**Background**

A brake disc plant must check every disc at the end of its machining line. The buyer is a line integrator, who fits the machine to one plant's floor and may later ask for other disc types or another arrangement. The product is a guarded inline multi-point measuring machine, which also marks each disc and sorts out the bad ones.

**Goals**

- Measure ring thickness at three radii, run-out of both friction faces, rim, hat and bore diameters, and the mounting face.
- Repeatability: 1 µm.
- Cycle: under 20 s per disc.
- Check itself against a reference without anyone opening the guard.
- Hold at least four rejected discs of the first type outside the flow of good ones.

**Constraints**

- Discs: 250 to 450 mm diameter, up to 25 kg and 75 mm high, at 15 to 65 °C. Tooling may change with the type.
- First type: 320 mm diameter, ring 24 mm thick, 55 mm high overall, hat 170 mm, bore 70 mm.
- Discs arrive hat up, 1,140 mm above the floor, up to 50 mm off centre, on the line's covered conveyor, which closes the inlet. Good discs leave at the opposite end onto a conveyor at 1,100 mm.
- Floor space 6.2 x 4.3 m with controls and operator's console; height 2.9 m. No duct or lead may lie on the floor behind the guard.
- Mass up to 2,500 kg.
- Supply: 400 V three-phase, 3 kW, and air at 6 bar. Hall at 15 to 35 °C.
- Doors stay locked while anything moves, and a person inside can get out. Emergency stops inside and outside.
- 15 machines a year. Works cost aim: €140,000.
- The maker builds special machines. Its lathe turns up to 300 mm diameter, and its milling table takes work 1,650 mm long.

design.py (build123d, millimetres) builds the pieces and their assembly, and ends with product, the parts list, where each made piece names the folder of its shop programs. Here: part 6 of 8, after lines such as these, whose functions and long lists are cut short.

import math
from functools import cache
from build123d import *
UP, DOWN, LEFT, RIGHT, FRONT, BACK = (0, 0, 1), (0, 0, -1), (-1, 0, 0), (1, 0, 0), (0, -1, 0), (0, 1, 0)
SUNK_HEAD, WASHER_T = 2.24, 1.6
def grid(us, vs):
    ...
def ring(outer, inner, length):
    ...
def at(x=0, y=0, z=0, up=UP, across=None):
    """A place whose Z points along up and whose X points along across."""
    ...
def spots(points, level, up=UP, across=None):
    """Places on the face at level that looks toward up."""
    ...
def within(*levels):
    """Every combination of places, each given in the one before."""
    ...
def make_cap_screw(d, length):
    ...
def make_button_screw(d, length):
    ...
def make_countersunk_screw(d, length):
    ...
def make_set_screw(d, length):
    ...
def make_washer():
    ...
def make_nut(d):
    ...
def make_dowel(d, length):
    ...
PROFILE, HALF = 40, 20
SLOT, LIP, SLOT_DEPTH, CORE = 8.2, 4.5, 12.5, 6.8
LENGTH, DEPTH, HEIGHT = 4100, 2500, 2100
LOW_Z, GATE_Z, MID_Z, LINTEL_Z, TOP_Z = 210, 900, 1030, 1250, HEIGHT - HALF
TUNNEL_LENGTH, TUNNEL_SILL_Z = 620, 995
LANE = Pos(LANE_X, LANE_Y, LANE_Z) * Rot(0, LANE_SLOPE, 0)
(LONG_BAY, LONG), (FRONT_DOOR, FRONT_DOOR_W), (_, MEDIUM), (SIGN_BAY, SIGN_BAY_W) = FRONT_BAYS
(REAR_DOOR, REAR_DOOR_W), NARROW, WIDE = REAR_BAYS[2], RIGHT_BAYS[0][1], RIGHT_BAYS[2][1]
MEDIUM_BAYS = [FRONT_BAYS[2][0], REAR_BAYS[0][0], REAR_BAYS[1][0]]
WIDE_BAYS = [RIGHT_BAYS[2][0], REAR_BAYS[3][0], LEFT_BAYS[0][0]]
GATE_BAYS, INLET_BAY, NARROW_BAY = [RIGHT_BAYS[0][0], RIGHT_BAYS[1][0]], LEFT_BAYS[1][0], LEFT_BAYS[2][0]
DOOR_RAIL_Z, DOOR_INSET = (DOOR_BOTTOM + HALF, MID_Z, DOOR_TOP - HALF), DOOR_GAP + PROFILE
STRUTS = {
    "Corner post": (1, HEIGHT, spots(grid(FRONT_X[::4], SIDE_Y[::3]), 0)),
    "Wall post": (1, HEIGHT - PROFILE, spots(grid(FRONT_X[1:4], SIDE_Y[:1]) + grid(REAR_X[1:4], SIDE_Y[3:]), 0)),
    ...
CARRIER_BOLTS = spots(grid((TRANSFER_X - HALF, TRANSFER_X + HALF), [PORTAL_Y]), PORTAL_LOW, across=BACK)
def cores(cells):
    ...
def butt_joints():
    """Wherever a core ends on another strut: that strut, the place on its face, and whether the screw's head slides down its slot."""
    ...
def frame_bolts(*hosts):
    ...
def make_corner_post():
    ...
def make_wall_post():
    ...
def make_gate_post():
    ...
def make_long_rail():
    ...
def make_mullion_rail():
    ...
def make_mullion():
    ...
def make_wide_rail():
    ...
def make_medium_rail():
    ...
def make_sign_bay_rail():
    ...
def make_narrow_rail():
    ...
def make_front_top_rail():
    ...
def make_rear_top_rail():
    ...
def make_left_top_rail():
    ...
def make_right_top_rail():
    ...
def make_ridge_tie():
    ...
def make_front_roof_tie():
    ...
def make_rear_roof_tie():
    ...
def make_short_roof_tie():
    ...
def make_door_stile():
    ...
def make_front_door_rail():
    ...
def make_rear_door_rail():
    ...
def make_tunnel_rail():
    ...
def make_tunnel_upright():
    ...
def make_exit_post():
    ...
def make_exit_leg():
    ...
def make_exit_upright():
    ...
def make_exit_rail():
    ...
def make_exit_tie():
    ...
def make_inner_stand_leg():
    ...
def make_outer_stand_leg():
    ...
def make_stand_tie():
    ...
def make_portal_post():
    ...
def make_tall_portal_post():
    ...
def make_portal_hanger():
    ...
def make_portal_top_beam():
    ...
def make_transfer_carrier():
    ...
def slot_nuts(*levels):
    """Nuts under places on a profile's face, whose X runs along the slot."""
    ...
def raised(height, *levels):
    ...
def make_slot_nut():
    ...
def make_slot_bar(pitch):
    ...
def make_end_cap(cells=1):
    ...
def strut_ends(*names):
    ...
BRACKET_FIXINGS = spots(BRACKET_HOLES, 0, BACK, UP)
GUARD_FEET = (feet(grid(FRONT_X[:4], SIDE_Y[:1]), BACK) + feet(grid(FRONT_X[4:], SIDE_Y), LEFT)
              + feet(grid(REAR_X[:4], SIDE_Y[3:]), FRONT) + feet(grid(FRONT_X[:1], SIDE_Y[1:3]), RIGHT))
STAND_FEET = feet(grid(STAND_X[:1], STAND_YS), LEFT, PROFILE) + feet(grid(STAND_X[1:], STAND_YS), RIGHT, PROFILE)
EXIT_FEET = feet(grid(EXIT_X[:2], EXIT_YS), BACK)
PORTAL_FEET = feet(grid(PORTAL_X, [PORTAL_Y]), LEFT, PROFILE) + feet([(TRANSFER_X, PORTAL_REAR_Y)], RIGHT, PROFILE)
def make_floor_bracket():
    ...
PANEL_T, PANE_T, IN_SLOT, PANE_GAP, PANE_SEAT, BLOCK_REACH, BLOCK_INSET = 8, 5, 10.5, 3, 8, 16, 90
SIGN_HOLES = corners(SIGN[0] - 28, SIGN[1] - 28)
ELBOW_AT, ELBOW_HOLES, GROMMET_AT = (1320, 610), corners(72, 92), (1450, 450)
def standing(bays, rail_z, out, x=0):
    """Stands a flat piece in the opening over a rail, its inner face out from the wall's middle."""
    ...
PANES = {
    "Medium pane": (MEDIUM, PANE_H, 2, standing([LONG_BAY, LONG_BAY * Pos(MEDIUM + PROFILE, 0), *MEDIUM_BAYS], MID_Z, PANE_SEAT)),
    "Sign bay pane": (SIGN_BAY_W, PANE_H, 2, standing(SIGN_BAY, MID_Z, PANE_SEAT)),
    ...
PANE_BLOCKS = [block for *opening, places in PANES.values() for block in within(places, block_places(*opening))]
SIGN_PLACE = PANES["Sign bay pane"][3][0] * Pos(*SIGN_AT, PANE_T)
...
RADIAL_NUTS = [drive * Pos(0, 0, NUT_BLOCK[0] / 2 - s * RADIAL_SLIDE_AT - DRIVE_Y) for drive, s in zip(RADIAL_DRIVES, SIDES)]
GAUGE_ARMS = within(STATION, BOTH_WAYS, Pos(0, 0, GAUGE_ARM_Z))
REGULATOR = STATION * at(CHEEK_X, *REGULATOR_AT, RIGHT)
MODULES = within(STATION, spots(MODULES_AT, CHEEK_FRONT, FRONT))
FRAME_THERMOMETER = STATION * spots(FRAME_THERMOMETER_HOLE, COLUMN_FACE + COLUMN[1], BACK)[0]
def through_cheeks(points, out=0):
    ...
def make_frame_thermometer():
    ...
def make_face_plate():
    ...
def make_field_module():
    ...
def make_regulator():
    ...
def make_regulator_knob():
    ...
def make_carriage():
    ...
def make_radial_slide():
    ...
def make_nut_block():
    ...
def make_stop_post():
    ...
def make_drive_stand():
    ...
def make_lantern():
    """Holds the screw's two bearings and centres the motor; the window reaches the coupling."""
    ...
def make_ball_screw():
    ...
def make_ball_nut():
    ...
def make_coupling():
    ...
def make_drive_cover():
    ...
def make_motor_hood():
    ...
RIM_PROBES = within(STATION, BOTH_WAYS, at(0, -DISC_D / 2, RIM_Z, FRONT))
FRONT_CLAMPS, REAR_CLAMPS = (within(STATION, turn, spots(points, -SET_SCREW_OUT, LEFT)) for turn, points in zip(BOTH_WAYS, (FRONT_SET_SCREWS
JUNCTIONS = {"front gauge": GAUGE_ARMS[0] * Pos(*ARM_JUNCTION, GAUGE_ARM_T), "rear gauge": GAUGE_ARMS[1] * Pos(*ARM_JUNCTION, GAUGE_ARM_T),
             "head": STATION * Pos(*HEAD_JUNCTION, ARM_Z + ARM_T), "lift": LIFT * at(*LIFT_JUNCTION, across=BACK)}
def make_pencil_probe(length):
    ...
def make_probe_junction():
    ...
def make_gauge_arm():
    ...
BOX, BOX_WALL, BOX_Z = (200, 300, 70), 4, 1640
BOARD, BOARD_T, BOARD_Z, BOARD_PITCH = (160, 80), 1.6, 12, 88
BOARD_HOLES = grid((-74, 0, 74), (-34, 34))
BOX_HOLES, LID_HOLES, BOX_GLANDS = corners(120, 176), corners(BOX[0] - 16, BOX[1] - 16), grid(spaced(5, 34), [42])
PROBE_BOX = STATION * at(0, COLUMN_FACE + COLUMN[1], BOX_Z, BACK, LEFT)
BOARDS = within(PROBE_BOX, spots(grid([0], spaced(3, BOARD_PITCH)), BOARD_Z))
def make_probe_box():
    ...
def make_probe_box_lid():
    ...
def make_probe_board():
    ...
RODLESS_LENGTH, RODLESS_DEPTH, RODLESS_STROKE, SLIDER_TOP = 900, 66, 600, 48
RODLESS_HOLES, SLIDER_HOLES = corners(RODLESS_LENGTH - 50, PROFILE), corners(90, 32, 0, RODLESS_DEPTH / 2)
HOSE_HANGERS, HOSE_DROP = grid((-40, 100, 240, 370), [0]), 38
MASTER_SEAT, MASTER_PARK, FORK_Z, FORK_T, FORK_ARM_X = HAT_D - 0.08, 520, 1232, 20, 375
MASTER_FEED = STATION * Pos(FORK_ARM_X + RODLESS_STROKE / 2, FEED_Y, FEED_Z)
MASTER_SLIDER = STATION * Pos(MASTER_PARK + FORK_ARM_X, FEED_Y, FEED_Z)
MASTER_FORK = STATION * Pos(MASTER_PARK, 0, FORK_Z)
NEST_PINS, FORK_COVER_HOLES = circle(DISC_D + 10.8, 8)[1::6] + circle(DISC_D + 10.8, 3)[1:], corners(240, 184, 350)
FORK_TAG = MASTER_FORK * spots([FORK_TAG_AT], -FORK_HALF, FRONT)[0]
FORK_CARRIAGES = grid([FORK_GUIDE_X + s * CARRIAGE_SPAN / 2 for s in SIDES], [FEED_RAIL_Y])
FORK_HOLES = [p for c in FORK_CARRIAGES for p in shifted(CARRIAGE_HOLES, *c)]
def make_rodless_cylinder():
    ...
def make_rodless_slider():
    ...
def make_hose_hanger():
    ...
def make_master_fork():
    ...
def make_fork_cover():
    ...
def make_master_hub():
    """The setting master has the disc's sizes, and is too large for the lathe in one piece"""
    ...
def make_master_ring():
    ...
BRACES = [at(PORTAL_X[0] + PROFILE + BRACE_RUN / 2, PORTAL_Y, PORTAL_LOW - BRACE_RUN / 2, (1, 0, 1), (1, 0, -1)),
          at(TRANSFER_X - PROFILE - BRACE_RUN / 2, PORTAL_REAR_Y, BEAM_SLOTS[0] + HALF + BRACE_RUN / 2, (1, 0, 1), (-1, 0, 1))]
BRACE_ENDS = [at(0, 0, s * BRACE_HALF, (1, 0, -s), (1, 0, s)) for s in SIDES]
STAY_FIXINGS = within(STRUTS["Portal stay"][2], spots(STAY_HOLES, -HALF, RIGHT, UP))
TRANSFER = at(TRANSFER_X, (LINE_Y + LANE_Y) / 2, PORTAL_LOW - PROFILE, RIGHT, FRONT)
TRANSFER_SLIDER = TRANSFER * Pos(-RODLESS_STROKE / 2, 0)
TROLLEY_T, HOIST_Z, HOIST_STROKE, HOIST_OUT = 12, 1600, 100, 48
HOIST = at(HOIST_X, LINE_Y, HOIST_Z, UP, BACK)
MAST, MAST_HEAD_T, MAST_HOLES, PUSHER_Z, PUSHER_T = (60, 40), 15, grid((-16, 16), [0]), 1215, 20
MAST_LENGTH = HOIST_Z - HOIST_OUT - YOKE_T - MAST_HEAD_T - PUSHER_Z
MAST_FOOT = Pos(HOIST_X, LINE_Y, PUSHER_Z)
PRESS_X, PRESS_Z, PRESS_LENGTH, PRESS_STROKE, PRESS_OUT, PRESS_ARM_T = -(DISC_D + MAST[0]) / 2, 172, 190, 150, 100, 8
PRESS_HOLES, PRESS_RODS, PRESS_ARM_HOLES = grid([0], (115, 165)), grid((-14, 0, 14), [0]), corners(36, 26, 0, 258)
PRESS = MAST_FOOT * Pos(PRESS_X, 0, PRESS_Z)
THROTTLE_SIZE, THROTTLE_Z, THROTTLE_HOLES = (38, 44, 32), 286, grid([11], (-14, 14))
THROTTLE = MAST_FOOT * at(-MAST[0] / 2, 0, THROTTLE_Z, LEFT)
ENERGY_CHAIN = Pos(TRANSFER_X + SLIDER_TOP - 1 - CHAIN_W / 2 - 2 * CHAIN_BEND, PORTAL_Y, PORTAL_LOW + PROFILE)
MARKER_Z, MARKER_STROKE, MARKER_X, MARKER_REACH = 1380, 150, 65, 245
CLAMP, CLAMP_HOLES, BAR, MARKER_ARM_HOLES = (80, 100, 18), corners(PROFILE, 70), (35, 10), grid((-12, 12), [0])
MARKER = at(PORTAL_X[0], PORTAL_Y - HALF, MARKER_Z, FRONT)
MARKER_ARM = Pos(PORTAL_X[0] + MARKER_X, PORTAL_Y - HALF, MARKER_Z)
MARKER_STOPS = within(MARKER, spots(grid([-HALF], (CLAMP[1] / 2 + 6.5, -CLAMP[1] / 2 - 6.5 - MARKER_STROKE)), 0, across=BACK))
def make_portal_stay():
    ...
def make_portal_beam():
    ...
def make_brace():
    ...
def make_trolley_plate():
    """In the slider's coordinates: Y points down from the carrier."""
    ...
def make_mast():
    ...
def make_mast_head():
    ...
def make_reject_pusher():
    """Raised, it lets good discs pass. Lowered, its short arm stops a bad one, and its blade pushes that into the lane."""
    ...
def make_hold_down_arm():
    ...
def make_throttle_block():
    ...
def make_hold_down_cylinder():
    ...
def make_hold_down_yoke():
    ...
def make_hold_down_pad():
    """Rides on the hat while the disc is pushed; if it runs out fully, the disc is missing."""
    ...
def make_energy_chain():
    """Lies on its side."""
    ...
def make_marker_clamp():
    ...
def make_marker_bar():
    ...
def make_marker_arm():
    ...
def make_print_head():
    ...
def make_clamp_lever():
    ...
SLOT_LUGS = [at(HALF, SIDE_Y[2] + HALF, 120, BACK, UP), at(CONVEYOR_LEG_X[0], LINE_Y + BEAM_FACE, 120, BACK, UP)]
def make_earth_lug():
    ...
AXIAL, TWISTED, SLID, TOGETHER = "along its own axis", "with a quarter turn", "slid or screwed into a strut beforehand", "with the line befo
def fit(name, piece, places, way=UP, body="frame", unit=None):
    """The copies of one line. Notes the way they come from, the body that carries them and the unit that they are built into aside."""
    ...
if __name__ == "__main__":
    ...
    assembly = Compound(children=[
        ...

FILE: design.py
        *fit("Rim probe", make_pencil_probe(59.7), RIM_PROBES[1], AXIAL, body="rear gauge", unit="rear gauge"),  # Rim probe
        *fit("Set screw M4x5", make_set_screw(4, 5), REAR_CLAMPS, AXIAL, body="rear gauge", unit="rear gauge"),  # Set screw M4x5
        *fit("Gauge arm", make_gauge_arm(), GAUGE_ARMS[1], body="rear gauge", unit="rear gauge"),  # Gauge arm
        *fit("Holder dowel", make_dowel(5, 24), within(GAUGE_ARMS[1], spots(HOLDER_DOWELS, -8)), AXIAL, body="rear gauge", unit="rear gauge"),  # Holder dowel
        *fit("Cap screw M6x30", make_cap_screw(6, 30), within(GAUGE_ARMS[1], spots(HOLDER_SCREWS, GAUGE_ARM_T)), AXIAL, body="rear gauge", unit="rear gauge"),  # Cap screw M6x30
        *fit("Probe junction", make_probe_junction(), JUNCTIONS["rear gauge"], AXIAL, body="rear gauge", unit="rear gauge"),  # Probe junction
        *fit("Cap screw M4x16", make_cap_screw(4, 16), within(JUNCTIONS["rear gauge"], spots(JUNCTION_HOLES, 6)), AXIAL, body="rear gauge", unit="rear gauge"),  # Cap screw M4x16
        *fit("Radial slide", make_radial_slide(), RADIAL_SLIDES[1], body="rear gauge", unit="rear gauge"),  # Radial slide
        *fit("Cap screw M6x35", make_cap_screw(6, 35), within(GAUGE_ARMS[1], spots(GAUGE_ARM_SCREWS, 0, DOWN)), AXIAL, body="rear gauge", unit="rear gauge"),  # Cap screw M6x35
        *fit("Cap screw M5x25", make_cap_screw(5, 25), within(RADIAL_SLIDES[1], spots(SLIDE_HOLES, SLIDE_T)), AXIAL, body="rear gauge"),  # Cap screw M5x25
        *fit("Stop post", make_stop_post(), within(RADIAL_GUIDES[1], spots(RADIAL_STOPS, 0)), AXIAL),  # Stop post
        *fit("Cap screw M8x50", make_cap_screw(8, 50), raised(POST_H, within(RADIAL_GUIDES[1], spots(RADIAL_STOPS, 0))), AXIAL),  # Cap screw M8x50
        *fit("Ball screw", make_ball_screw(), RADIAL_DRIVES[1], AXIAL, body="rear gauge screw", unit="rear gauge drive"),  # Ball screw
        *fit("Ball nut", make_ball_nut(), RADIAL_NUTS[1], TOGETHER, body="rear gauge", unit="rear gauge drive"),  # Ball nut
        *fit("Nut block", make_nut_block(), RADIAL_SLIDES[1] * Pos(0, 0, SLIDE_T), FRONT, body="rear gauge", unit="rear gauge drive"),  # Nut block
        *fit("Cap screw M5x25", make_cap_screw(5, 25), within(RADIAL_NUTS[1], spots(NUT_HOLES, NUT_FLANGE_T)), AXIAL, body="rear gauge", unit="rear gauge drive"),  # Cap screw M5x25
        *fit("Drive stand", make_drive_stand(), RADIAL_DRIVES[1], AXIAL, unit="rear gauge drive"),  # Drive stand
        *fit("Screw outer ring", make_bearing_ring(28, 21.1, 8), [RADIAL_DRIVES[1] * Pos(0, 0, DRIVE_PLATE_T + z) for z in (0, 8)], AXIAL, unit="rear gauge drive"),  # Screw outer ring
        *fit("Screw inner ring", make_bearing_ring(21, 12, 8), [RADIAL_DRIVES[1] * Pos(0, 0, DRIVE_PLATE_T + z) for z in (0, 8)], TOGETHER, body="rear gauge screw", unit="rear gauge drive"),  # Screw inner ring
        *fit("Bearing nut", ring(20, 12, 8), RADIAL_DRIVES[1] * Pos(0, 0, 31), AXIAL, body="rear gauge screw", unit="rear gauge drive"),  # Bearing nut
        *fit("Shim ring", ring(28, 22, SHIM_T), RADIAL_DRIVES[1] * Pos(0, 0, DRIVE_PLATE_T + 16), AXIAL, unit="rear gauge drive"),  # Shim ring
        *fit("Lantern", make_lantern(), RADIAL_DRIVES[1] * Pos(0, 0, DRIVE_PLATE_T), AXIAL, unit="rear gauge drive"),  # Lantern
        *fit("Coupling", make_coupling(), RADIAL_DRIVES[1] * Pos(0, 0, 41), AXIAL, body="rear gauge screw", unit="rear gauge drive"),  # Coupling
        *fit("Radial servo", make_servo("radial"), RADIAL_DRIVES[1] * at(0, 0, LANTERN_TOP, UP, LEFT), AXIAL, unit="rear gauge drive"),  # Radial servo
        *fit("Radial servo shaft", make_servo_shaft(), RADIAL_DRIVES[1] * at(0, 0, LANTERN_TOP, UP, LEFT), TOGETHER, body="rear gauge screw", unit="rear gauge drive"),  # Radial servo shaft
        *fit("Cap screw M5x90", make_cap_screw(5, 90), within(RADIAL_DRIVES[1], spots(SERVO_HOLES, LANTERN_TOP + SERVO_FLANGE_T)), AXIAL, unit="rear gauge drive"),  # Cap screw M5x90
        *fit("Cap screw M6x60", make_cap_screw(6, 60), within(RADIAL_SLIDES[1], spots(NUT_BLOCK_HOLES, SLIDE_T + NUT_BLOCK[2])), AXIAL, body="rear gauge"),  # Cap screw M6x60
        *fit("Cap screw M6x35", make_cap_screw(6, 35), within(RADIAL_DRIVES, spots(grid(STAND_FEET_V, [DRIVE_PLATE_T / 2]), 20 - SCREW_HEIGHT, RIGHT)), AXIAL),  # Cap screw M6x35
        *fit("Drive cover", make_drive_cover(), RADIAL_DRIVES, BACK),  # Drive cover
        *fit("Button screw M5x10", make_button_screw(5, 10), within(RADIAL_DRIVES, spots(grid(COVER_HOLES_V, [DRIVE_PLATE_T / 2]), STAND_TOP + COVER_T, RIGHT)), AXIAL),  # Button screw M5x10
        # Face plate and hood
        *fit("Face plate", make_face_plate(), STATION * at(0, CHEEK_FRONT, RADIAL_Z, FRONT), FRONT),  # Face plate
        *fit("Cap screw M6x35", make_cap_screw(6, 35), through_cheeks(FACE_PLATE_SCREWS), AXIAL),  # Cap screw M6x35
        *fit("Field module", make_field_module(), MODULES, AXIAL),  # Field module
        *fit("Cap screw M5x20", make_cap_screw(5, 20), within(MODULES, spots(MODULE_HOLES, 10)), AXIAL),  # Cap screw M5x20
        *fit("Regulator", make_regulator(), REGULATOR, AXIAL),  # Regulator
        *fit("Regulator knob", make_regulator_knob(), REGULATOR * at(0, 32, 23, BACK), TOGETHER),  # Regulator knob
        *fit("Button screw M5x10", make_button_screw(5, 10), within(REGULATOR, spots(REGULATOR_HOLES, 3)), AXIAL),  # Button screw M5x10
        *fit("Motor hood", make_motor_hood(), STATION * Pos(0, HOOD_Y[0], HEAD_TOP)),  # Motor hood
        *fit("Button screw M5x10", make_button_screw(5, 10), through_cheeks(HOOD_SCREWS, COVER_T), AXIAL),  # Button screw M5x10
        # Probe electronics
        *fit("Probe box", make_probe_box(), PROBE_BOX, AXIAL),  # Probe box
        *fit("Button screw M6x16", make_button_screw(6, 16), within(PROBE_BOX, spots(BOX_HOLES, BOX_WALL)), AXIAL),  # Button screw M6x16
        *fit("Probe board", make_probe_board(), BOARDS, AXIAL),  # Probe board
        *fit("Cap screw M3x8", make_cap_screw(3, 8), within(BOARDS, spots(BOARD_HOLES, BOARD_T)), AXIAL),  # Cap screw M3x8
        *fit("Probe box lid", make_probe_box_lid(), PROBE_BOX * Pos(0, 0, BOX[2]), AXIAL),  # Probe box lid
        *fit("Button screw M5x12", make_button_screw(5, 12), within(PROBE_BOX, spots(LID_HOLES, BOX[2] + BOX_WALL)), AXIAL),  # Button screw M5x12
        *fit("Frame thermometer", make_frame_thermometer(), FRAME_THERMOMETER, AXIAL),  # Frame thermometer
        # Master feed
        *fit("Carriage", make_carriage(), within(MASTER_FORK, spots(FORK_CARRIAGES, -CARRIAGE_H)), RIGHT, body="master feed"),  # Carriage
        *fit("Rodless cylinder", make_rodless_cylinder(), MASTER_FEED, BACK),  # Rodless cylinder
        *fit("Rodless slider", make_rodless_slider(), MASTER_SLIDER, TOGETHER, body="master feed"),  # Rodless slider
        *fit("Cap screw M8x30", make_cap_screw(8, 30), within(MASTER_FEED, spots(RODLESS_HOLES, 18, BACK)), BACK),  # Cap screw M8x30
        *fit("Master fork", make_master_fork(), MASTER_FORK, body="master feed"),  # Master fork
        *fit("Cap screw M6x30", make_cap_screw(6, 30), within(MASTER_SLIDER, spots(SLIDER_HOLES, SLIDER_TOP + FORK_T)), AXIAL, body="master feed"),  # Cap screw M6x30
        *fit("Cap screw M5x25", make_cap_screw(5, 25), within(MASTER_FORK, spots(FORK_HOLES, FORK_T)), AXIAL, body="master feed"),  # Cap screw M5x25
        *fit("Cap screw M6x16", make_cap_screw(6, 16), within(MASTER_FORK, spots(NEST_PINS, FORK_T)), AXIAL, body="master feed"),  # Cap screw M6x16
        *fit("Fork cover", make_fork_cover(), MASTER_FORK * Pos(0, 0, FORK_T), body="master feed"),  # Fork cover
        *fit("Button screw M5x12", make_button_screw(5, 12), within(MASTER_FORK, spots(FORK_COVER_HOLES, FORK_T + COVER_T)), AXIAL, body="master feed"),  # Button screw M5x12
        *fit("Tag", make_tag(), FORK_TAG, AXIAL, body="master feed"),  # Tag
        *fit("Button screw M8x12", make_button_screw(8, 12), FORK_TAG * Pos(0, 0, 1), AXIAL, body="master feed"),  # Button screw M8x12
        *fit("Master ring", make_master_ring(), MASTER_FORK * Pos(0, 0, FORK_T), body="master feed", unit="setting master"),  # Master ring
        *fit("Master hub", make_master_hub(), MASTER_FORK * Pos(0, 0, FORK_T), body="master feed", unit="setting master"),  # Master hub
        # Stands of the lanes
        *fit("Inner stand leg", make_inner_stand_leg(), STRUTS["Inner stand leg"][2]),  # Inner stand leg
        *fit("Outer stand leg", make_outer_stand_leg(), STRUTS["Outer stand leg"][2]),  # Outer stand leg
        *fit("Floor bracket", make_floor_bracket(), STAND_FEET),  # Floor bracket
        *fit("Slot nut", make_slot_nut(), slot_nuts(STAND_FEET, BRACKET_FIXINGS), SLID),  # Slot nut
        *fit("Button screw M8x20", make_button_screw(8, 20), raised(8, STAND_FEET, BRACKET_FIXINGS), AXIAL),  # Button screw M8x20
        *fit("Stand tie", make_stand_tie(), STRUTS["Stand tie"][2]),  # Stand tie
        *fit("Exit post", make_exit_post(), STRUTS["Exit post"][2]),  # Exit post
        *fit("Exit leg", make_exit_leg(), STRUTS["Exit leg"][2]),  # Exit leg
        *fit("Floor bracket", make_floor_bracket(), EXIT_FEET),  # Floor bracket
        *fit("Slot nut", make_slot_nut(), slot_nuts(EXIT_FEET, BRACKET_FIXINGS), SLID),  # Slot nut
        *fit("Button screw M8x20", make_button_screw(8, 20), raised(8, EXIT_FEET, BRACKET_FIXINGS), AXIAL),  # Button screw M8x20
        # Reject portal
        *fit("Portal post", make_portal_post(), STRUTS["Portal post"][2][:1], unit="rear portal post"),  # Portal post
        *fit("Portal stay", make_portal_stay(), STRUTS["Portal stay"][2], DOWN, unit="rear portal post"),  # Portal stay
        *fit("Slot nut", make_slot_nut(), slot_nuts(STAY_FIXINGS), SLID),  # Slot nut
        *fit("Countersunk screw M8x50", make_countersunk_screw(8, 50), raised(PROFILE, STAY_FIXINGS), AXIAL),  # Countersunk screw M8x50
        *fit("Portal post", make_portal_post(), STRUTS["Portal post"][2][1:]),  # Portal post
        *fit("Tall portal post", make_tall_portal_post(), STRUTS["Tall portal post"][2]),  # Tall portal post
        *fit("Floor bracket", make_floor_bracket(), PORTAL_FEET[0], FRONT),  # Floor bracket
        *fit("Floor bracket", make_floor_bracket(), PORTAL_FEET[1:]),  # Floor bracket
        *fit("Slot nut", make_slot_nut(), slot_nuts(PORTAL_FEET, BRACKET_FIXINGS), SLID),  # Slot nut
        *fit("Button screw M8x20", make_button_screw(8, 20), raised(8, PORTAL_FEET[0], BRACKET_FIXINGS), [(-40, 0, 0), (0, -900, 0)]),  # Button screw M8x20
        *fit("Button screw M8x20", make_button_screw(8, 20), raised(8, PORTAL_FEET[1:], BRACKET_FIXINGS), AXIAL),  # Button screw M8x20
        *fit("Transfer carrier", make_transfer_carrier(), STRUTS["Transfer carrier"][2]),  # Transfer carrier
        *fit("Portal beam", make_portal_beam(), STRUTS["Portal beam"][2]),  # Portal beam
        *fit("Portal hanger", make_portal_hanger(), STRUTS["Portal hanger"][2]),  # Portal hanger
        *fit("Portal top beam", make_portal_top_beam(), STRUTS["Portal top beam"][2]),  # Portal top beam
        *fit("Countersunk screw M8x60", make_countersunk_screw(8, 60), frame_bolts("Portal beam", "Portal top beam"), AXIAL),  # Countersunk screw M8x60
        *fit("Slot nut", make_slot_nut(), slot_nuts(CARRIER_BOLTS), SLID),  # Slot nut
        *fit("Countersunk screw M8x50", make_countersunk_screw(8, 50), raised(PROFILE, CARRIER_BOLTS), AXIAL),  # Countersunk screw M8x50
        *fit("Portal cap", make_end_cap(), strut_ends("Portal beam", "Portal top beam")[::2], AXIAL),  # Portal cap
        *fit("Portal cap", make_end_cap(), strut_ends("Portal beam", "Portal top beam")[1::2], [(20, 0, 0), (0, -900, 0)]),  # Portal cap
        *fit("Carrier cap", make_end_cap(2), strut_ends("Transfer carrier")[0], AXIAL),  # Carrier cap
        *fit("Brace", make_brace(), BRACES[0], FRONT),  # Brace
        *fit("Brace", make_brace(), BRACES[1], BACK),  # Brace
        *fit("Slot nut", make_slot_nut(), slot_nuts(BRACES, BRACE_ENDS), SLID),  # Slot nut
        *fit("Button screw M8x30", make_button_screw(8, 30), raised(18, BRACES, BRACE_ENDS), AXIAL),  # Button screw M8x30
        *fit("Rodless cylinder", make_rodless_cylinder(), TRANSFER, FRONT),  # Rodless cylinder
        *fit("Rodless slider", make_rodless_slider(), TRANSFER_SLIDER, TOGETHER, body="trolley"),  # Rodless slider
        *fit("Slot nut", make_slot_nut(), slot_nuts(TRANSFER, spots(RODLESS_HOLES, 0, BACK)), SLID),  # Slot nut
        *fit("Cap screw M8x30", make_cap_screw(8, 30), within(TRANSFER, spots(RODLESS_HOLES, 18, BACK)), [(0, 0, -100), (0, -1500, 0)]),  # Cap screw M8x30
        *fit("Hose hanger", make_hose_hanger(), within(TRANSFER, spots(HOSE_HANGERS, RODLESS_DEPTH - 1, BACK)), [(0, 0, -100), (0, -1500, 0)]),  # Hose hanger
        *fit("Trolley plate", make_trolley_plate(), TRANSFER_SLIDER * Pos(0, 0, SLIDER_TOP), RIGHT, body="trolley"),  # Trolley plate
        *fit("Cap screw M6x16", make_cap_screw(6, 16), within(TRANSFER_SLIDER, spots(SLIDER_HOLES, SLIDER_TOP + 5.5)), AXIAL, body="trolley"),  # Cap screw M6x16
        *fit("Hoist cylinder", make_guided_cylinder(HOIST_STROKE), HOIST, RIGHT, body="trolley"),  # Hoist cylinder
        *fit("Hoist yoke", make_guided_yoke(HOIST_STROKE), HOIST * Pos(0, 0, -HOIST_OUT), TOGETHER, body="pusher"),  # Hoist yoke
        *fit("Cap screw M8x70", make_cap_screw(8, 70), within(HOIST, spots(GUIDED_SIDE_HOLES, -GUIDED[1] / 2, FRONT)), AXIAL, body="trolley"),  # Cap screw M8x70
        *fit("Mast", make_mast(), MAST_FOOT, body="pusher", unit="pusher"),  # Mast
        *fit("Mast head", make_mast_head(), MAST_FOOT * Pos(0, 0, MAST_LENGTH), body="pusher", unit="pusher"),  # Mast head
        *fit("Cap screw M8x25", make_cap_screw(8, 25), within(MAST_FOOT, spots(MAST_HOLES, MAST_LENGTH + 6)), AXIAL, body="pusher", unit="pusher"),  # Cap screw M8x25
        *fit("Reject pusher", make_reject_pusher(), MAST_FOOT, DOWN, body="pusher", unit="pusher"),  # Reject pusher
        *fit("Cap screw M8x30", make_cap_screw(8, 30), within(MAST_FOOT, spots(MAST_HOLES, 9 - PUSHER_T, DOWN)), AXIAL, body="pusher", unit="pusher"),  # Cap screw M8x30
        *fit("Throttle block", make_throttle_block(), THROTTLE, AXIAL, body="pusher", unit="pusher"),  # Throttle block
        *fit("Cap screw M4x40", make_cap_screw(4, 40), within(THROTTLE, spots(THROTTLE_HOLES, THROTTLE_SIZE[2])), AXIAL, body="pusher", unit="pusher"),  # Cap screw M4x40
        *fit("Hold down arm", make_hold_down_arm(), MAST_FOOT * at(0, -MAST[1] / 2, 0, FRONT), FRONT, body="pusher", unit="pusher"),  # Hold down arm
        *fit("Hold down cylinder", make_hold_down_cylinder(), PRESS, BACK, body="pusher", unit="pusher"),  # Hold down cylinder
        *fit("Hold down yoke", make_hold_down_yoke(), PRESS * Pos(0, 0, -PRESS_OUT), TOGETHER, body="hold-down", unit="pusher"),  # Hold down yoke
        *fit("Button screw M6x20", make_button_screw(6, 20), within(MAST_FOOT, spots(PRESS_ARM_HOLES + shifted(PRESS_HOLES, PRESS_X, PRESS_Z), -MAST[1] / 2 - PRESS_ARM_T, FRONT)), AXIAL, body="pusher", unit="pusher"),  # Button screw M6x20
        *fit("Hold down pad", make_hold_down_pad(), PRESS * at(0, 0, -PRESS_OUT - 10, DOWN), BACK, body="hold-down", unit="pusher"),  # Hold down pad
        *fit("Cap screw M5x12", make_cap_screw(5, 12), PRESS * at(0, 0, -PRESS_OUT - 14, DOWN), AXIAL, body="hold-down", unit="pusher"),  # Cap screw M5x12
        *fit("Cap screw M6x25", make_cap_screw(6, 25), within(HOIST, spots(YOKE_HOLES, -HOIST_OUT - YOKE_T - MAST_HEAD_T, DOWN)), AXIAL, body="pusher"),  # Cap screw M6x25
        *fit("Energy chain", make_energy_chain(), ENERGY_CHAIN, FRONT),  # Energy chain
        *fit("Slot nut", make_slot_nut(), slot_nuts(ENERGY_CHAIN), SLID),  # Slot nut
        *fit("Button screw M8x16", make_button_screw(8, 16), raised(5, ENERGY_CHAIN), AXIAL),  # Button screw M8x16
        # Marking head
        *fit("Marker bar", make_marker_bar(), MARKER, body="marker", unit="marker"),  # Marker bar
        *fit("Marker arm", make_marker_arm(), MARKER_ARM, body="marker", unit="marker"),  # Marker arm

        *fit("Cap screw M6x25", make_cap_screw(6, 25), within(MARKER, spots(shifted(MARKER_ARM_HOLES, MARKER_X, 0), BAR[1])), AXIAL, body="marker", unit="marker"),  # Cap screw M6x25
        *fit("Print head", make_print_head(), MARKER_ARM * Pos(0, MARKER_REACH), body="marker", unit="marker"),  # Print head
        *fit("Set screw M6x10", make_set_screw(6, 10), MARKER_ARM * at(0, MARKER_REACH + 27.45, 0, BACK), AXIAL, body="marker", unit="marker"),  # Set screw M6x10
        *fit("Marker clamp", make_marker_clamp(), MARKER, AXIAL, body="marker"),  # Marker clamp
        *fit("Slot bar", make_slot_bar(2 * CLAMP_HOLES[1][1]), slot_nuts(MARKER, spots(cores(2), 0, across=BACK)), SLID, body="marker"),  # Slot bar
        *fit("Button screw M8x30", make_button_screw(8, 30), within(MARKER, spots(CLAMP_HOLES[1::2], CLAMP[2])), AXIAL, body="marker"),  # Button screw M8x30
        *fit("Clamp lever", make_clamp_lever(), within(MARKER, spots(CLAMP_HOLES[::2], CLAMP[2])), AXIAL, body="marker"),  # Clamp lever
        *fit("Slot nut", make_slot_nut(), slot_nuts(MARKER_STOPS), SLID),  # Slot nut
        *fit("Cap screw M8x12", make_cap_screw(8, 12), raised(0, MARKER_STOPS), AXIAL),  # Cap screw M8x12
        # Guard
        *fit("Corner post", make_corner_post(), STRUTS["Corner post"][2]),  # Corner post
        *fit("Wall post", make_wall_post(), STRUTS["Wall post"][2]),  # Wall post
        *fit("Gate post", make_gate_post(), STRUTS["Gate post"][2]),  # Gate post
        *fit("Floor bracket", make_floor_bracket(), GUARD_FEET[:4]),  # Floor bracket
        *fit("Floor bracket", make_floor_bracket(), GUARD_FEET[4:8], [(0, -120, 0), (2000, 0, 0)]),  # Floor bracket
        *fit("Floor bracket", make_floor_bracket(), GUARD_FEET[8:12]),  # Floor bracket
        *fit("Floor bracket", make_floor_bracket(), GUARD_FEET[12:], [(0, -120, 0), (-2000, 0, 0)]),  # Floor bracket
        *fit("Slot nut", make_slot_nut(), slot_nuts(GUARD_FEET, BRACKET_FIXINGS), SLID),  # Slot nut
        *fit("Button screw M8x20", make_button_screw(8, 20), raised(8, GUARD_FEET, BRACKET_FIXINGS), AXIAL),  # Button screw M8x20
        *fit("Long rail", make_long_rail(), STRUTS["Long rail"][2]),  # Long rail
        *fit("Wide rail", make_wide_rail(), STRUTS["Wide rail"][2][:3]),  # Wide rail
        *fit("Medium rail", make_medium_rail(), STRUTS["Medium rail"][2][:3]),  # Medium rail
        *fit("Sign bay rail", make_sign_bay_rail(), STRUTS["Sign bay rail"][2][:1]),  # Sign bay rail
        *fit("Narrow rail", make_narrow_rail(), STRUTS["Narrow rail"][2][:4]),  # Narrow rail
        *fit("Panel pad", make_panel_pad(), [pad for opening in PANELS for pad in panel_pads(*opening)], SLID),  # Panel pad
        *fit("Long panel", make_long_panel(), standing(LONG_BAY, LOW_Z, -PANEL_T / 2)),  # Long panel
        *fit("Wide panel", make_wide_panel(), standing(WIDE_BAYS, LOW_Z, -PANEL_T / 2)),  # Wide panel
        *fit("Medium panel", make_medium_panel(), standing(MEDIUM_BAYS[:2], LOW_Z, -PANEL_T / 2)),  # Medium panel
        *fit("Lock panel", make_lock_panel(), standing(MEDIUM_BAYS[2], LOW_Z, -PANEL_T / 2)),  # Lock panel
        *fit("Narrow panel", make_narrow_panel(), standing([INLET_BAY, NARROW_BAY], LOW_Z, -PANEL_T / 2)),  # Narrow panel
        *fit("Gate panel", make_gate_panel(), standing(GATE_BAYS, LOW_Z, -PANEL_T / 2)),  # Gate panel
        *fit("Mullion rail", make_mullion_rail(), STRUTS["Mullion rail"][2], unit="mullion"),  # Mullion rail
        *fit("Mullion", make_mullion(), STRUTS["Mullion"][2], unit="mullion"),  # Mullion
        *fit("Countersunk screw M8x60", make_countersunk_screw(8, 60), frame_bolts("Mullion rail"), AXIAL, unit="mullion"),  # Countersunk screw M8x60
        *fit("Wide rail", make_wide_rail(), STRUTS["Wide rail"][2][3:]),  # Wide rail
        *fit("Medium rail", make_medium_rail(), STRUTS["Medium rail"][2][3:]),  # Medium rail
        *fit("Narrow rail", make_narrow_rail(), STRUTS["Narrow rail"][2][4:8]),  # Narrow rail
        # Reject lane and exit lane, lowered between the posts
        *fit("Lane channel", make_lane_channel(), within(LANE_MIDDLE, CHANNEL_SIDES), unit="reject lane"),  # Lane channel
        *fit("Front pivot plate", make_front_pivot_plate(), FRONT_PIVOTS, DOWN, unit="reject lane"),  # Front pivot plate
        *fit("Rear pivot plate", make_rear_pivot_plate(), REAR_PIVOTS, DOWN, unit="reject lane"),  # Rear pivot plate
        *fit("Button screw M8x16", make_button_screw(8, 16), within(PIVOT_BOLTS, at(0, 0, -CHANNEL_T, DOWN)), AXIAL, unit="reject lane"),  # Button screw M8x16
        *fit("Nut M8", make_nut(8), raised(CHANNEL_T, PIVOT_BOLTS), AXIAL, unit="reject lane"),  # Nut M8
        *fit("Roller", make_roller(), within(LANE_AXLES[:-1], ROLLER_ENDS[0]), unit="reject lane"),  # Roller
        *fit("End stop", make_end_stop(), LANE_AXLES[-1], unit="reject lane"),  # End stop
        *fit("Buffer", make_buffer(), within(LANE_AXLES[-1], spots(BUFFERS, -10, LEFT)), [tuple(Plane(LANE).x_dir * -30), (0, 0, 300)], unit="reject lane"),  # Buffer
        *fit("Lane facing", make_lane_facing(), FACING, AXIAL, unit="reject lane"),  # Lane facing
        *fit("Lane end facing", make_lane_end_facing(), FACING, AXIAL, unit="reject lane"),  # Lane end facing
        *fit("Sensor rail", make_sensor_rail(), FACING * Pos(*SENSOR_RAIL_AT, FACING_T), AXIAL, unit="reject lane"),  # Sensor rail
        *fit("Button screw M6x16", make_button_screw(6, 16), within(FACING * Pos(*SENSOR_RAIL_AT, FACING_T), spots(SENSOR_RAIL_HOLES, SENSOR_RAIL[2])), AXIAL, unit="reject lane"),  # Button screw M6x16
        *fit("Tag", make_tag(), TAGGED_AXLES, unit="reject lane"),  # Tag
        *fit("Button screw M8x16", make_button_screw(8, 16), [end * Pos(0, 0, end in TAGGED_AXLES) for end in within(LANE_AXLES + raised(END_SCREW_Z, LANE_AXLES[-1]), FACED_ENDS)], AXIAL, unit="reject lane"),  # Button screw M8x16
        *fit("Wear strip", make_wear_strip(), STRIPS, unit="reject lane"),  # Wear strip
        *fit("Countersunk screw M4x10", make_countersunk_screw(4, 10), within(STRIPS, spots(STRIP_HOLES, STRIP_T)), AXIAL, unit="reject lane"),  # Countersunk screw M4x10
        *fit("Slot nut", make_slot_nut(), slot_nuts(PIVOT_FIXINGS), SLID),  # Slot nut
        *fit("Button screw M8x16", make_button_screw(8, 16), raised(4, PIVOT_FIXINGS), AXIAL),  # Button screw M8x16
        *fit("Lane apron", make_lane_apron(), APRON, [(-30, 0, 0), (0, 0, -200), (0, -900, 0)]),  # Lane apron
        *fit("Slot nut", make_slot_nut(), slot_nuts(APRON_FIXINGS), SLID),  # Slot nut
        *fit("Button screw M8x16", make_button_screw(8, 16), raised(APRON_T, APRON_FIXINGS), AXIAL),  # Button screw M8x16
        *fit("Exit channel", make_exit_channel(), within(EXIT_MIDDLE, CHANNEL_SIDES), unit="exit lane"),  # Exit channel
        *fit("Roller", make_roller(), within(EXIT_AXLES, ROLLER_ENDS[0]), unit="exit lane"),  # Roller
        *fit("Button screw M8x16", make_button_screw(8, 16), within(EXIT_AXLES, AXLE_ENDS), AXIAL, unit="exit lane"),  # Button screw M8x16
        *fit("Slot nut", make_slot_nut(), slot_nuts(EXIT_FIXINGS), SLID),  # Slot nut
        *fit("Button screw M8x16", make_button_screw(8, 16), raised(4, EXIT_FIXINGS), AXIAL),  # Button screw M8x16
        # Tunnels
        *fit("Tunnel rail", make_tunnel_rail(), STRUTS["Tunnel rail"][2][:1]),  # Tunnel rail
        *fit("Tunnel upright", make_tunnel_upright(), STRUTS["Tunnel upright"][2]),  # Tunnel upright
        *fit("Tunnel pane", make_tunnel_pane(), standing(Pos(LENGTH, HALF), TUNNEL_SILL_Z, -PANE_T / 2)),  # Tunnel pane
        *fit("Tunnel gasket", make_tunnel_gasket(), standing(Pos(LENGTH, HALF), TUNNEL_SILL_Z, -PANE_T / 2), "threaded"),  # Tunnel gasket
        *fit("Tunnel rail", make_tunnel_rail(), STRUTS["Tunnel rail"][2][1:]),  # Tunnel rail
        *fit("Narrow rail", make_narrow_rail(), STRUTS["Narrow rail"][2][8:9]),  # Narrow rail
        *fit("Countersunk screw M8x60", make_countersunk_screw(8, 60), frame_bolts("Tunnel rail"), AXIAL),  # Countersunk screw M8x60
        *fit("End cap", make_end_cap(), raised(TUNNEL_LENGTH, STRUTS["Tunnel rail"][2]), AXIAL),  # End cap
        *fit("Exit rail", make_exit_rail(), STRUTS["Exit rail"][2][:2]),  # Exit rail
        *fit("Countersunk screw M8x60", make_countersunk_screw(8, 60), frame_bolts("Exit rail"), AXIAL),  # Countersunk screw M8x60
        *fit("Exit rail", make_exit_rail(), STRUTS["Exit rail"][2][2:]),  # Exit rail
        *fit("Exit upright", make_exit_upright(), STRUTS["Exit upright"][2]),  # Exit upright
        *fit("Exit tie", make_exit_tie(), STRUTS["Exit tie"][2]),  # Exit tie
        *fit("Shelf bracket", make_shelf_bracket(), SHELF_BRACKET, [(0, -10, -10), (900, 0, 0)]),  # Shelf bracket
        *fit("Slot nut", make_slot_nut(), slot_nuts(SHELF_BRACKET, SHELF_BRACKET_FIXINGS), SLID),  # Slot nut
        *fit("Button screw M8x20", make_button_screw(8, 20), raised(8, SHELF_BRACKET, SHELF_BRACKET_FIXINGS), AXIAL),  # Button screw M8x20
        *fit("Slot nut", make_slot_nut(), slot_nuts(LOCK_SCREWS), SLID),  # Slot nut
        *fit("Button screw M8x12", make_button_screw(8, 12), LOCK_SCREWS, AXIAL),  # Button screw M8x12
        *fit("Rail pad", make_rail_pad(), RAIL_PAD, AXIAL),  # Rail pad
        *fit("Exit roof", make_exit_roof(), EXIT_ROOF),  # Exit roof
        *fit("Slot nut", make_slot_nut(), slot_nuts(EXIT_ROOF, spots(EXIT_ROOF_HOLES, 0)), SLID),  # Slot nut
        *fit("Button screw M8x16", make_button_screw(8, 16), raised(5, EXIT_ROOF, spots(EXIT_ROOF_HOLES, 0)), AXIAL),  # Button screw M8x16
        # Lintels and roof
        *fit("Sign bay panel", make_sign_bay_panel(), standing(SIGN_BAY, LOW_Z, -PANEL_T / 2)),  # Sign bay panel
        *fit("Sign bay rail", make_sign_bay_rail(), STRUTS["Sign bay rail"][2][1:]),  # Sign bay rail
        *fit("Narrow rail", make_narrow_rail(), STRUTS["Narrow rail"][2][9:]),  # Narrow rail
        *fit("Front top rail", make_front_top_rail(), STRUTS["Front top rail"][2]),  # Front top rail
        *fit("Rear top rail", make_rear_top_rail(), STRUTS["Rear top rail"][2]),  # Rear top rail
        *fit("Left top rail", make_left_top_rail(), STRUTS["Left top rail"][2]),  # Left top rail
        *fit("Right top rail", make_right_top_rail(), STRUTS["Right top rail"][2]),  # Right top rail
        *fit("Ridge tie", make_ridge_tie(), STRUTS["Ridge tie"][2]),  # Ridge tie
        *fit("Front roof tie", make_front_roof_tie(), STRUTS["Front roof tie"][2]),  # Front roof tie
        *fit("Rear roof tie", make_rear_roof_tie(), STRUTS["Rear roof tie"][2]),  # Rear roof tie
        *fit("Short roof tie", make_short_roof_tie(), STRUTS["Short roof tie"][2]),  # Short roof tie
        *fit("Countersunk screw M8x60", make_countersunk_screw(8, 60), frame_bolts("Front top rail", "Rear top rail", "Left top rail", "Right top rail", "Ridge tie", "Front roof tie"), AXIAL),  # Countersunk screw M8x60
        *fit("End cap", make_end_cap(), raised(HEIGHT, STRUTS["Corner post"][2])),  # End cap
        *fit("Earth lug", make_earth_lug(), SLOT_LUGS, [(0, 200, 0), (200, 0, 0), (0, 0, 2600)]),  # Earth lug
        *fit("Slot nut", make_slot_nut(), slot_nuts(SLOT_LUGS), SLID),  # Slot nut
        *fit("Button screw M8x12", make_button_screw(8, 12), raised(2, SLOT_LUGS), AXIAL),  # Button screw M8x12
        # Lamps, ducts and signal tower
        *fit("Side duct", make_duct(DUCTS["Side duct"][0]), DUCTS["Side duct"][1]),  # Side duct
        *fit("Ridge duct", make_duct(DUCTS["Ridge duct"][0]), DUCTS["Ridge duct"][1], [(0, 0, -10), (0, 300, 0), (-4500, 0, 0)]),  # Ridge duct
        *fit("Post duct", make_duct(DUCTS["Post duct"][0]), DUCTS["Post duct"][1], [(6, 0, 0), (0, 200, 0), (0, 0, 2600)]),  # Post duct
        *fit("Slot nut", make_slot_nut(), slot_nuts(DUCT_FIXINGS), SLID),  # Slot nut
        *fit("Button screw M8x12", make_button_screw(8, 12), raised(2, DUCT_FIXINGS), AXIAL),  # Button screw M8x12
        *fit("Lamp", make_lamp(), LAMPS[0], unit="lamp 1"),  # Lamp
        *fit("Lamp hanger", make_lamp_hanger(), LAMP_HANGERS[0:2], unit="lamp 1"),  # Lamp hanger
        *fit("Button screw M6x12", make_button_screw(6, 12), within(LAMPS[0], spots(LAMP_HOLES, HANGER_T)), AXIAL, unit="lamp 1"),  # Button screw M6x12
        *fit("Lamp", make_lamp(), LAMPS[1], unit="lamp 2"),  # Lamp
        *fit("Lamp hanger", make_lamp_hanger(), LAMP_HANGERS[2:4], unit="lamp 2"),  # Lamp hanger
        *fit("Button screw M6x12", make_button_screw(6, 12), within(LAMPS[1], spots(LAMP_HOLES, HANGER_T)), AXIAL, unit="lamp 2"),  # Button screw M6x12
        *fit("Slot nut", make_slot_nut(), slot_nuts(LAMP_HANGERS, HANGER_FIXING), SLID),  # Slot nut
        *fit("Button screw M8x12", make_button_screw(8, 12), raised(2, LAMP_HANGERS, HANGER_FIXING), AXIAL),  # Button screw M8x12
        *fit("Tower foot", make_tower_foot(), TOWER),  # Tower foot
        *fit("Tower tube", make_tower_tube(), TOWER * Pos(0, 0, 5), TOGETHER),  # Tower tube
        *fit("Tower base", make_tower_base(), TOWER * Pos(0, 0, TOWER_TUBE_TOP), TOGETHER),  # Tower base
        *fit("Blue light", make_tower_lens(), LENSES[0], TOGETHER),  # Blue light
        *fit("Green light", make_tower_lens(), LENSES[1], TOGETHER),  # Green light
        *fit("Yellow light", make_tower_lens(), LENSES[2], TOGETHER),  # Yellow light
        *fit("Red light", make_tower_lens(), LENSES[3], TOGETHER),  # Red light
        *fit("Tower cap", make_tower_cap(), LENSES[4], TOGETHER),  # Tower cap
        *fit("Slot nut", make_slot_nut(), slot_nuts(TOWER, spots(TOWER_HOLES, 0)), SLID),  # Slot nut
        *fit("Button screw M8x16", make_button_screw(8, 16), raised(5, TOWER, spots(TOWER_HOLES, 0)), AXIAL),  # Button screw M8x16
        # Panes and sign
        *fit("Pane block", make_pane_block(), PANE_BLOCKS, TWISTED),  # Pane block
        *fit("Medium pane", make_medium_pane(), PANES["Medium pane"][3], AXIAL),  # Medium pane
        *fit("Sign bay pane", make_sign_bay_pane(), PANES["Sign bay pane"][3], AXIAL),  # Sign bay pane
        *fit("Wide pane", make_wide_pane(), PANES["Wide pane"][3], AXIAL),  # Wide pane
        *fit("Narrow pane", make_narrow_pane(), PANES["Narrow pane"][3], AXIAL),  # Narrow pane
        *fit("Gate pane", make_gate_pane(), PANES["Gate pane"][3], AXIAL),  # Gate pane
        *fit("Button screw M6x16", make_button_screw(6, 16), within(PANE_BLOCKS, at(0, PANE_T, BLOCK_REACH, BACK)), AXIAL),  # Button screw M6x16
        *fit("Sign plate", make_sign_plate(), SIGN_PLACE, AXIAL),  # Sign plate
        *fit("Button screw M6x16", make_button_screw(6, 16), within(SIGN_PLACE, spots(SIGN_HOLES, 2)), AXIAL),  # Button screw M6x16
        *fit("Washer M6", make_washer(), within(SIGN_PLACE, spots(SIGN_HOLES, -PANE_T, DOWN)), [(0, 60, 0), (0, 0, 900)]),  # Washer M6
        *fit("Nut M6", make_nut(6), within(SIGN_PLACE, spots(SIGN_HOLES, -PANE_T - WASHER_T, DOWN)), [(0, 60, 0), (0, 0, 900)]),  # Nut M6
        *fit("Conduit elbow", make_conduit_elbow(), ELBOW_PLACE, AXIAL),  # Conduit elbow
        *fit("Button screw M6x25", make_button_screw(6, 25), within(ELBOW_PLACE, spots(ELBOW_HOLES, 6)), AXIAL),  # Button screw M6x25
        *fit("Washer M6", make_washer(), within(ELBOW_PLACE, spots(ELBOW_HOLES, -PANEL_T, DOWN)), [(0, 60, 0), (0, 0, 1900)]),  # Washer M6
        *fit("Nut M6", make_nut(6), within(ELBOW_PLACE, spots(ELBOW_HOLES, -PANEL_T - WASHER_T, DOWN)), [(0, 60, 0), (0, 0, 1900)]),  # Nut M6
        *fit("Grommet", make_grommet(), standing(LONG_BAY, LOW_Z, -PANEL_T / 2)[0] * Pos(*GROMMET_AT), AXIAL),  # Grommet
        # Printer
        *fit("Shelf", make_shelf(), SHELF, unit="printer"),  # Shelf
        *fit("Printer cabinet", make_printer_cabinet(), PRINTER, unit="printer"),  # Printer cabinet
        *fit("Printer front", make_printer_front(), PRINTER, TOGETHER, unit="printer"),  # Printer front
        *fit("Printer screen", make_screen(*PRINTER_SCREEN), PRINTER * PRINTER_FACE.location * Pos(*PRINTER_SCREEN_AT, -8), TOGETHER, unit="printer"),  # Printer screen
        *fit("Printer lock", make_printer_lock(), PRINTER * PRINTER_FACE.location * Pos(*PRINTER_LOCK_AT, -8), TOGETHER, unit="printer"),  # Printer lock
        *fit("Button screw M8x16", make_button_screw(8, 16), within(SHELF, spots(PRINTER_FEET, 0, DOWN)), AXIAL, unit="printer"),  # Button screw M8x16
        *fit("Slot nut", make_slot_nut(), slot_nuts(SHELF, spots(SHELF_HOLES, 0)), SLID),  # Slot nut
        *fit("Button screw M8x16", make_button_screw(8, 16), raised(5, SHELF, spots(SHELF_HOLES, 0)), AXIAL),  # Button screw M8x16
        # Doors
        *fit("Door stop", make_door_stop(), DOOR_STOPS, [(0, 0, 2600)]),  # Door stop
        *fit("Slot nut", make_slot_nut(), slot_nuts(DOOR_STOPS, spots(DOOR_STOP_HOLES, 0, across=BACK)), SLID),  # Slot nut
        *fit("Button screw M8x16", make_button_screw(8, 16), raised(5, DOOR_STOPS, spots(DOOR_STOP_HOLES, 0, across=BACK)), AXIAL),  # Button screw M8x16
        *fit("Button screw M8x20", make_button_screw(8, 20), [end * Pos(0, 0, LIP) for host, k, end, _ in butt_joints() if host == "Door stile" and k // 2 == 0], SLID, body="front door"),  # Button screw M8x20
        *fit("Door stile", make_door_stile(), STRUTS["Door stile"][2][:2], body="front door", unit="front door"),  # Door stile
        *fit("Front door rail", make_front_door_rail(), STRUTS["Front door rail"][2][:1], body="front door", unit="front door"),  # Front door rail
        *fit("Panel pad", make_panel_pad(), door_pads(FRONT_DOOR, FRONT_DOOR_W), SLID, body="front door"),  # Panel pad
        *fit("Front door panel", make_front_door_panel(), standing(FRONT_DOOR, DOOR_RAIL_Z[0], -PANEL_T / 2, DOOR_INSET), body="front door", unit="front door"),  # Front door panel
        *fit("Front door rail", make_front_door_rail(), STRUTS["Front door rail"][2][1:2], body="front door", unit="front door"),  # Front door rail
        *fit("Front door pane", make_front_door_pane(), standing(FRONT_DOOR, MID_Z, -PANE_T / 2, DOOR_INSET), body="front door", unit="front door"),  # Front door pane
        *fit("Front door gasket", make_front_door_gasket(), standing(FRONT_DOOR, MID_Z, -PANE_T / 2, DOOR_INSET), "threaded", body="front door", unit="front door"),  # Front door gasket
        *fit("Front door rail", make_front_door_rail(), STRUTS["Front door rail"][2][2:], body="front door", unit="front door"),  # Front door rail
        *fit("End cap", make_end_cap(), strut_ends("Door stile")[:4:2], AXIAL, body="front door", unit="front door"),  # End cap
        *fit("Bolt guide", make_bolt_guide(), FRONT_LOCK, AXIAL, body="front door", unit="front door"),  # Bolt guide
        *fit("Door bolt", make_door_bolt(), FRONT_LOCK, TOGETHER, body="front bolt", unit="front door"),  # Door bolt
        *fit("Escape knob", make_escape_knob(28), FRONT_LOCK * at(KNOB_AT, 0, 8, DOWN), AXIAL, body="front bolt", unit="front door"),  # Escape knob
        *fit("Slot nut", make_slot_nut(), slot_nuts(FRONT_LOCK, spots(BOLT_HOLES, 0, across=BACK)), SLID, body="front door"),  # Slot nut
        *fit("Button screw M8x16", make_button_screw(8, 16), raised(5, FRONT_LOCK, spots(BOLT_HOLES, 0, across=BACK)), AXIAL, body="front door", unit="front door"),  # Button screw M8x16
        *fit("Fixed leaf", make_fixed_leaf(), FRONT_HINGES, FRONT),  # Fixed leaf
        *fit("Door leaf", make_door_leaf(), FRONT_HINGES, TOGETHER, body="front door"),  # Door leaf
        *fit("Slot nut", make_slot_nut(), slot_nuts(FRONT_HINGES, FIXED_LEAF_SCREWS), SLID),  # Slot nut
        *fit("Button screw M8x16", make_button_screw(8, 16), raised(5, FRONT_HINGES, FIXED_LEAF_SCREWS), AXIAL),  # Button screw M8x16
        *fit("Slot nut", make_slot_nut(), slot_nuts(FRONT_HINGES, DOOR_LEAF_SCREWS), SLID, body="front door"),  # Slot nut
        *fit("Button screw M8x16", make_button_screw(8, 16), raised(5, FRONT_HINGES, DOOR_LEAF_SCREWS), AXIAL, body="front door"),  # Button screw M8x16
        *fit("Lock plate", make_lock_plate(), FRONT_LOCK, [(-100, 0, 0), (0, -300, 0)]),  # Lock plate
        *fit("Slot nut", make_slot_nut(), slot_nuts(FRONT_LOCK, spots(LOCK_PLATE_HOLES, 0, across=BACK)), SLID),  # Slot nut
        *fit("Button screw M8x16", make_button_screw(8, 16), raised(5, FRONT_LOCK, spots(LOCK_PLATE_HOLES, 0, across=BACK)), AXIAL),  # Button screw M8x16
        *fit("Door switch", make_door_switch(), raised(LOCK_PLATE_T, FRONT_LOCK), [(-100, 0, 0), (0, -300, 0)]),  # Door switch
        *fit("Switch lid", make_switch_lid(), raised(LOCK_PLATE_T + 40, FRONT_LOCK), TOGETHER),  # Switch lid
        *fit("Cap screw M5x35", make_cap_screw(5, 35), within(FRONT_LOCK, spots(SWITCH_HOLES, LOCK_PLATE_T + 30)), AXIAL),  # Cap screw M5x35
        *fit("Switch plug", make_switch_plug(), within(raised(LOCK_PLATE_T, FRONT_LOCK), at(*SWITCH_PLUG, FRONT)), [(0, 0, -20), (0, -300, 0)]),  # Switch plug
        *fit("Escape button", make_escape_knob(36), FRONT_LOCK * at(*RELEASE_AT, LOCK_PLATE_T, DOWN), [(0, 100, 0), (0, 0, 1500)]),  # Escape button
        *fit("Button screw M8x20", make_button_screw(8, 20), [end * Pos(0, 0, LIP) for host, k, end, _ in butt_joints() if host == "Door stile" and k // 2 == 1], SLID, body="rear door"),  # Button screw M8x20
        *fit("Door stile", make_door_stile(), STRUTS["Door stile"][2][2:], body="rear door", unit="rear door"),  # Door stile
        *fit("Rear door rail", make_rear_door_rail(), STRUTS["Rear door rail"][2][:1], body="rear door", unit="rear door"),  # Rear door rail
        *fit("Panel pad", make_panel_pad(), door_pads(REAR_DOOR, REAR_DOOR_W), SLID, body="rear door"),  # Panel pad
        *fit("Rear door panel", make_rear_door_panel(), standing(REAR_DOOR, DOOR_RAIL_Z[0], -PANEL_T / 2, DOOR_INSET), body="rear door", unit="rear door"),  # Rear door panel
        *fit("Rear door rail", make_rear_door_rail(), STRUTS["Rear door rail"][2][1:2], body="rear door", unit="rear door"),  # Rear door rail
        *fit("Rear door pane", make_rear_door_pane(), standing(REAR_DOOR, MID_Z, -PANE_T / 2, DOOR_INSET), body="rear door", unit="rear door"),  # Rear door pane
        *fit("Rear door gasket", make_rear_door_gasket(), standing(REAR_DOOR, MID_Z, -PANE_T / 2, DOOR_INSET), "threaded", body="rear door", unit="rear door"),  # Rear door gasket
        *fit("Rear door rail", make_rear_door_rail(), STRUTS["Rear door rail"][2][2:], body="rear door", unit="rear door"),  # Rear door rail
        *fit("End cap", make_end_cap(), strut_ends("Door stile")[4::2], AXIAL, body="rear door", unit="rear door"),  # End cap
        *fit("Bolt guide", make_bolt_guide(), REAR_LOCK, AXIAL, body="rear door", unit="rear door"),  # Bolt guide
        *fit("Door bolt", make_door_bolt(), REAR_LOCK, TOGETHER, body="rear bolt", unit="rear door"),  # Door bolt
        *fit("Escape knob", make_escape_knob(28), REAR_LOCK * at(KNOB_AT, 0, 8, DOWN), AXIAL, body="rear bolt", unit="rear door"),  # Escape knob
        *fit("Slot nut", make_slot_nut(), slot_nuts(REAR_LOCK, spots(BOLT_HOLES, 0, across=BACK)), SLID, body="rear door"),  # Slot nut
        *fit("Button screw M8x16", make_button_screw(8, 16), raised(5, REAR_LOCK, spots(BOLT_HOLES, 0, across=BACK)), AXIAL, body="rear door", unit="rear door"),  # Button screw M8x16
        *fit("Fixed leaf", make_fixed_leaf(), REAR_HINGES, BACK),  # Fixed leaf
        *fit("Door leaf", make_door_leaf(), REAR_HINGES, TOGETHER, body="rear door"),  # Door leaf
        *fit("Slot nut", make_slot_nut(), slot_nuts(REAR_HINGES, FIXED_LEAF_SCREWS), SLID),  # Slot nut
        *fit("Button screw M8x16", make_button_screw(8, 16), raised(5, REAR_HINGES, FIXED_LEAF_SCREWS), AXIAL),  # Button screw M8x16
        *fit("Slot nut", make_slot_nut(), slot_nuts(REAR_HINGES, DOOR_LEAF_SCREWS), SLID, body="rear door"),  # Slot nut
        *fit("Button screw M8x16", make_button_screw(8, 16), raised(5, REAR_HINGES, DOOR_LEAF_SCREWS), AXIAL, body="rear door"),  # Button screw M8x16
        *fit("Lock plate", make_lock_plate(), REAR_LOCK, [(100, 0, 0), (0, 300, 0)]),  # Lock plate
        *fit("Slot nut", make_slot_nut(), slot_nuts(REAR_LOCK, spots(LOCK_PLATE_HOLES, 0, across=BACK)), SLID),  # Slot nut
        *fit("Button screw M8x16", make_button_screw(8, 16), raised(5, REAR_LOCK, spots(LOCK_PLATE_HOLES, 0, across=BACK)), AXIAL),  # Button screw M8x16
        *fit("Door switch", make_door_switch(), raised(LOCK_PLATE_T, REAR_LOCK), [(100, 0, 0), (0, 300, 0)]),  # Door switch
        *fit("Switch lid", make_switch_lid(), raised(LOCK_PLATE_T + 40, REAR_LOCK), TOGETHER),  # Switch lid
        *fit("Cap screw M5x35", make_cap_screw(5, 35), within(REAR_LOCK, spots(SWITCH_HOLES, LOCK_PLATE_T + 30)), AXIAL),  # Cap screw M5x35
        *fit("Switch plug", make_switch_plug(), within(raised(LOCK_PLATE_T, REAR_LOCK), at(*SWITCH_PLUG, FRONT)), [(0, 0, -20), (0, 300, 0)]),  # Switch plug
        *fit("Escape button", make_escape_knob(36), REAR_LOCK * at(*RELEASE_AT, LOCK_PLATE_T, DOWN), [(0, -100, 0), (0, 0, 1500)]),  # Escape button
        *fit("Stop station", make_stop_station(), STOP_STATIONS[0], [(0, 150, 0), (0, 0, 1500)]),  # Stop station
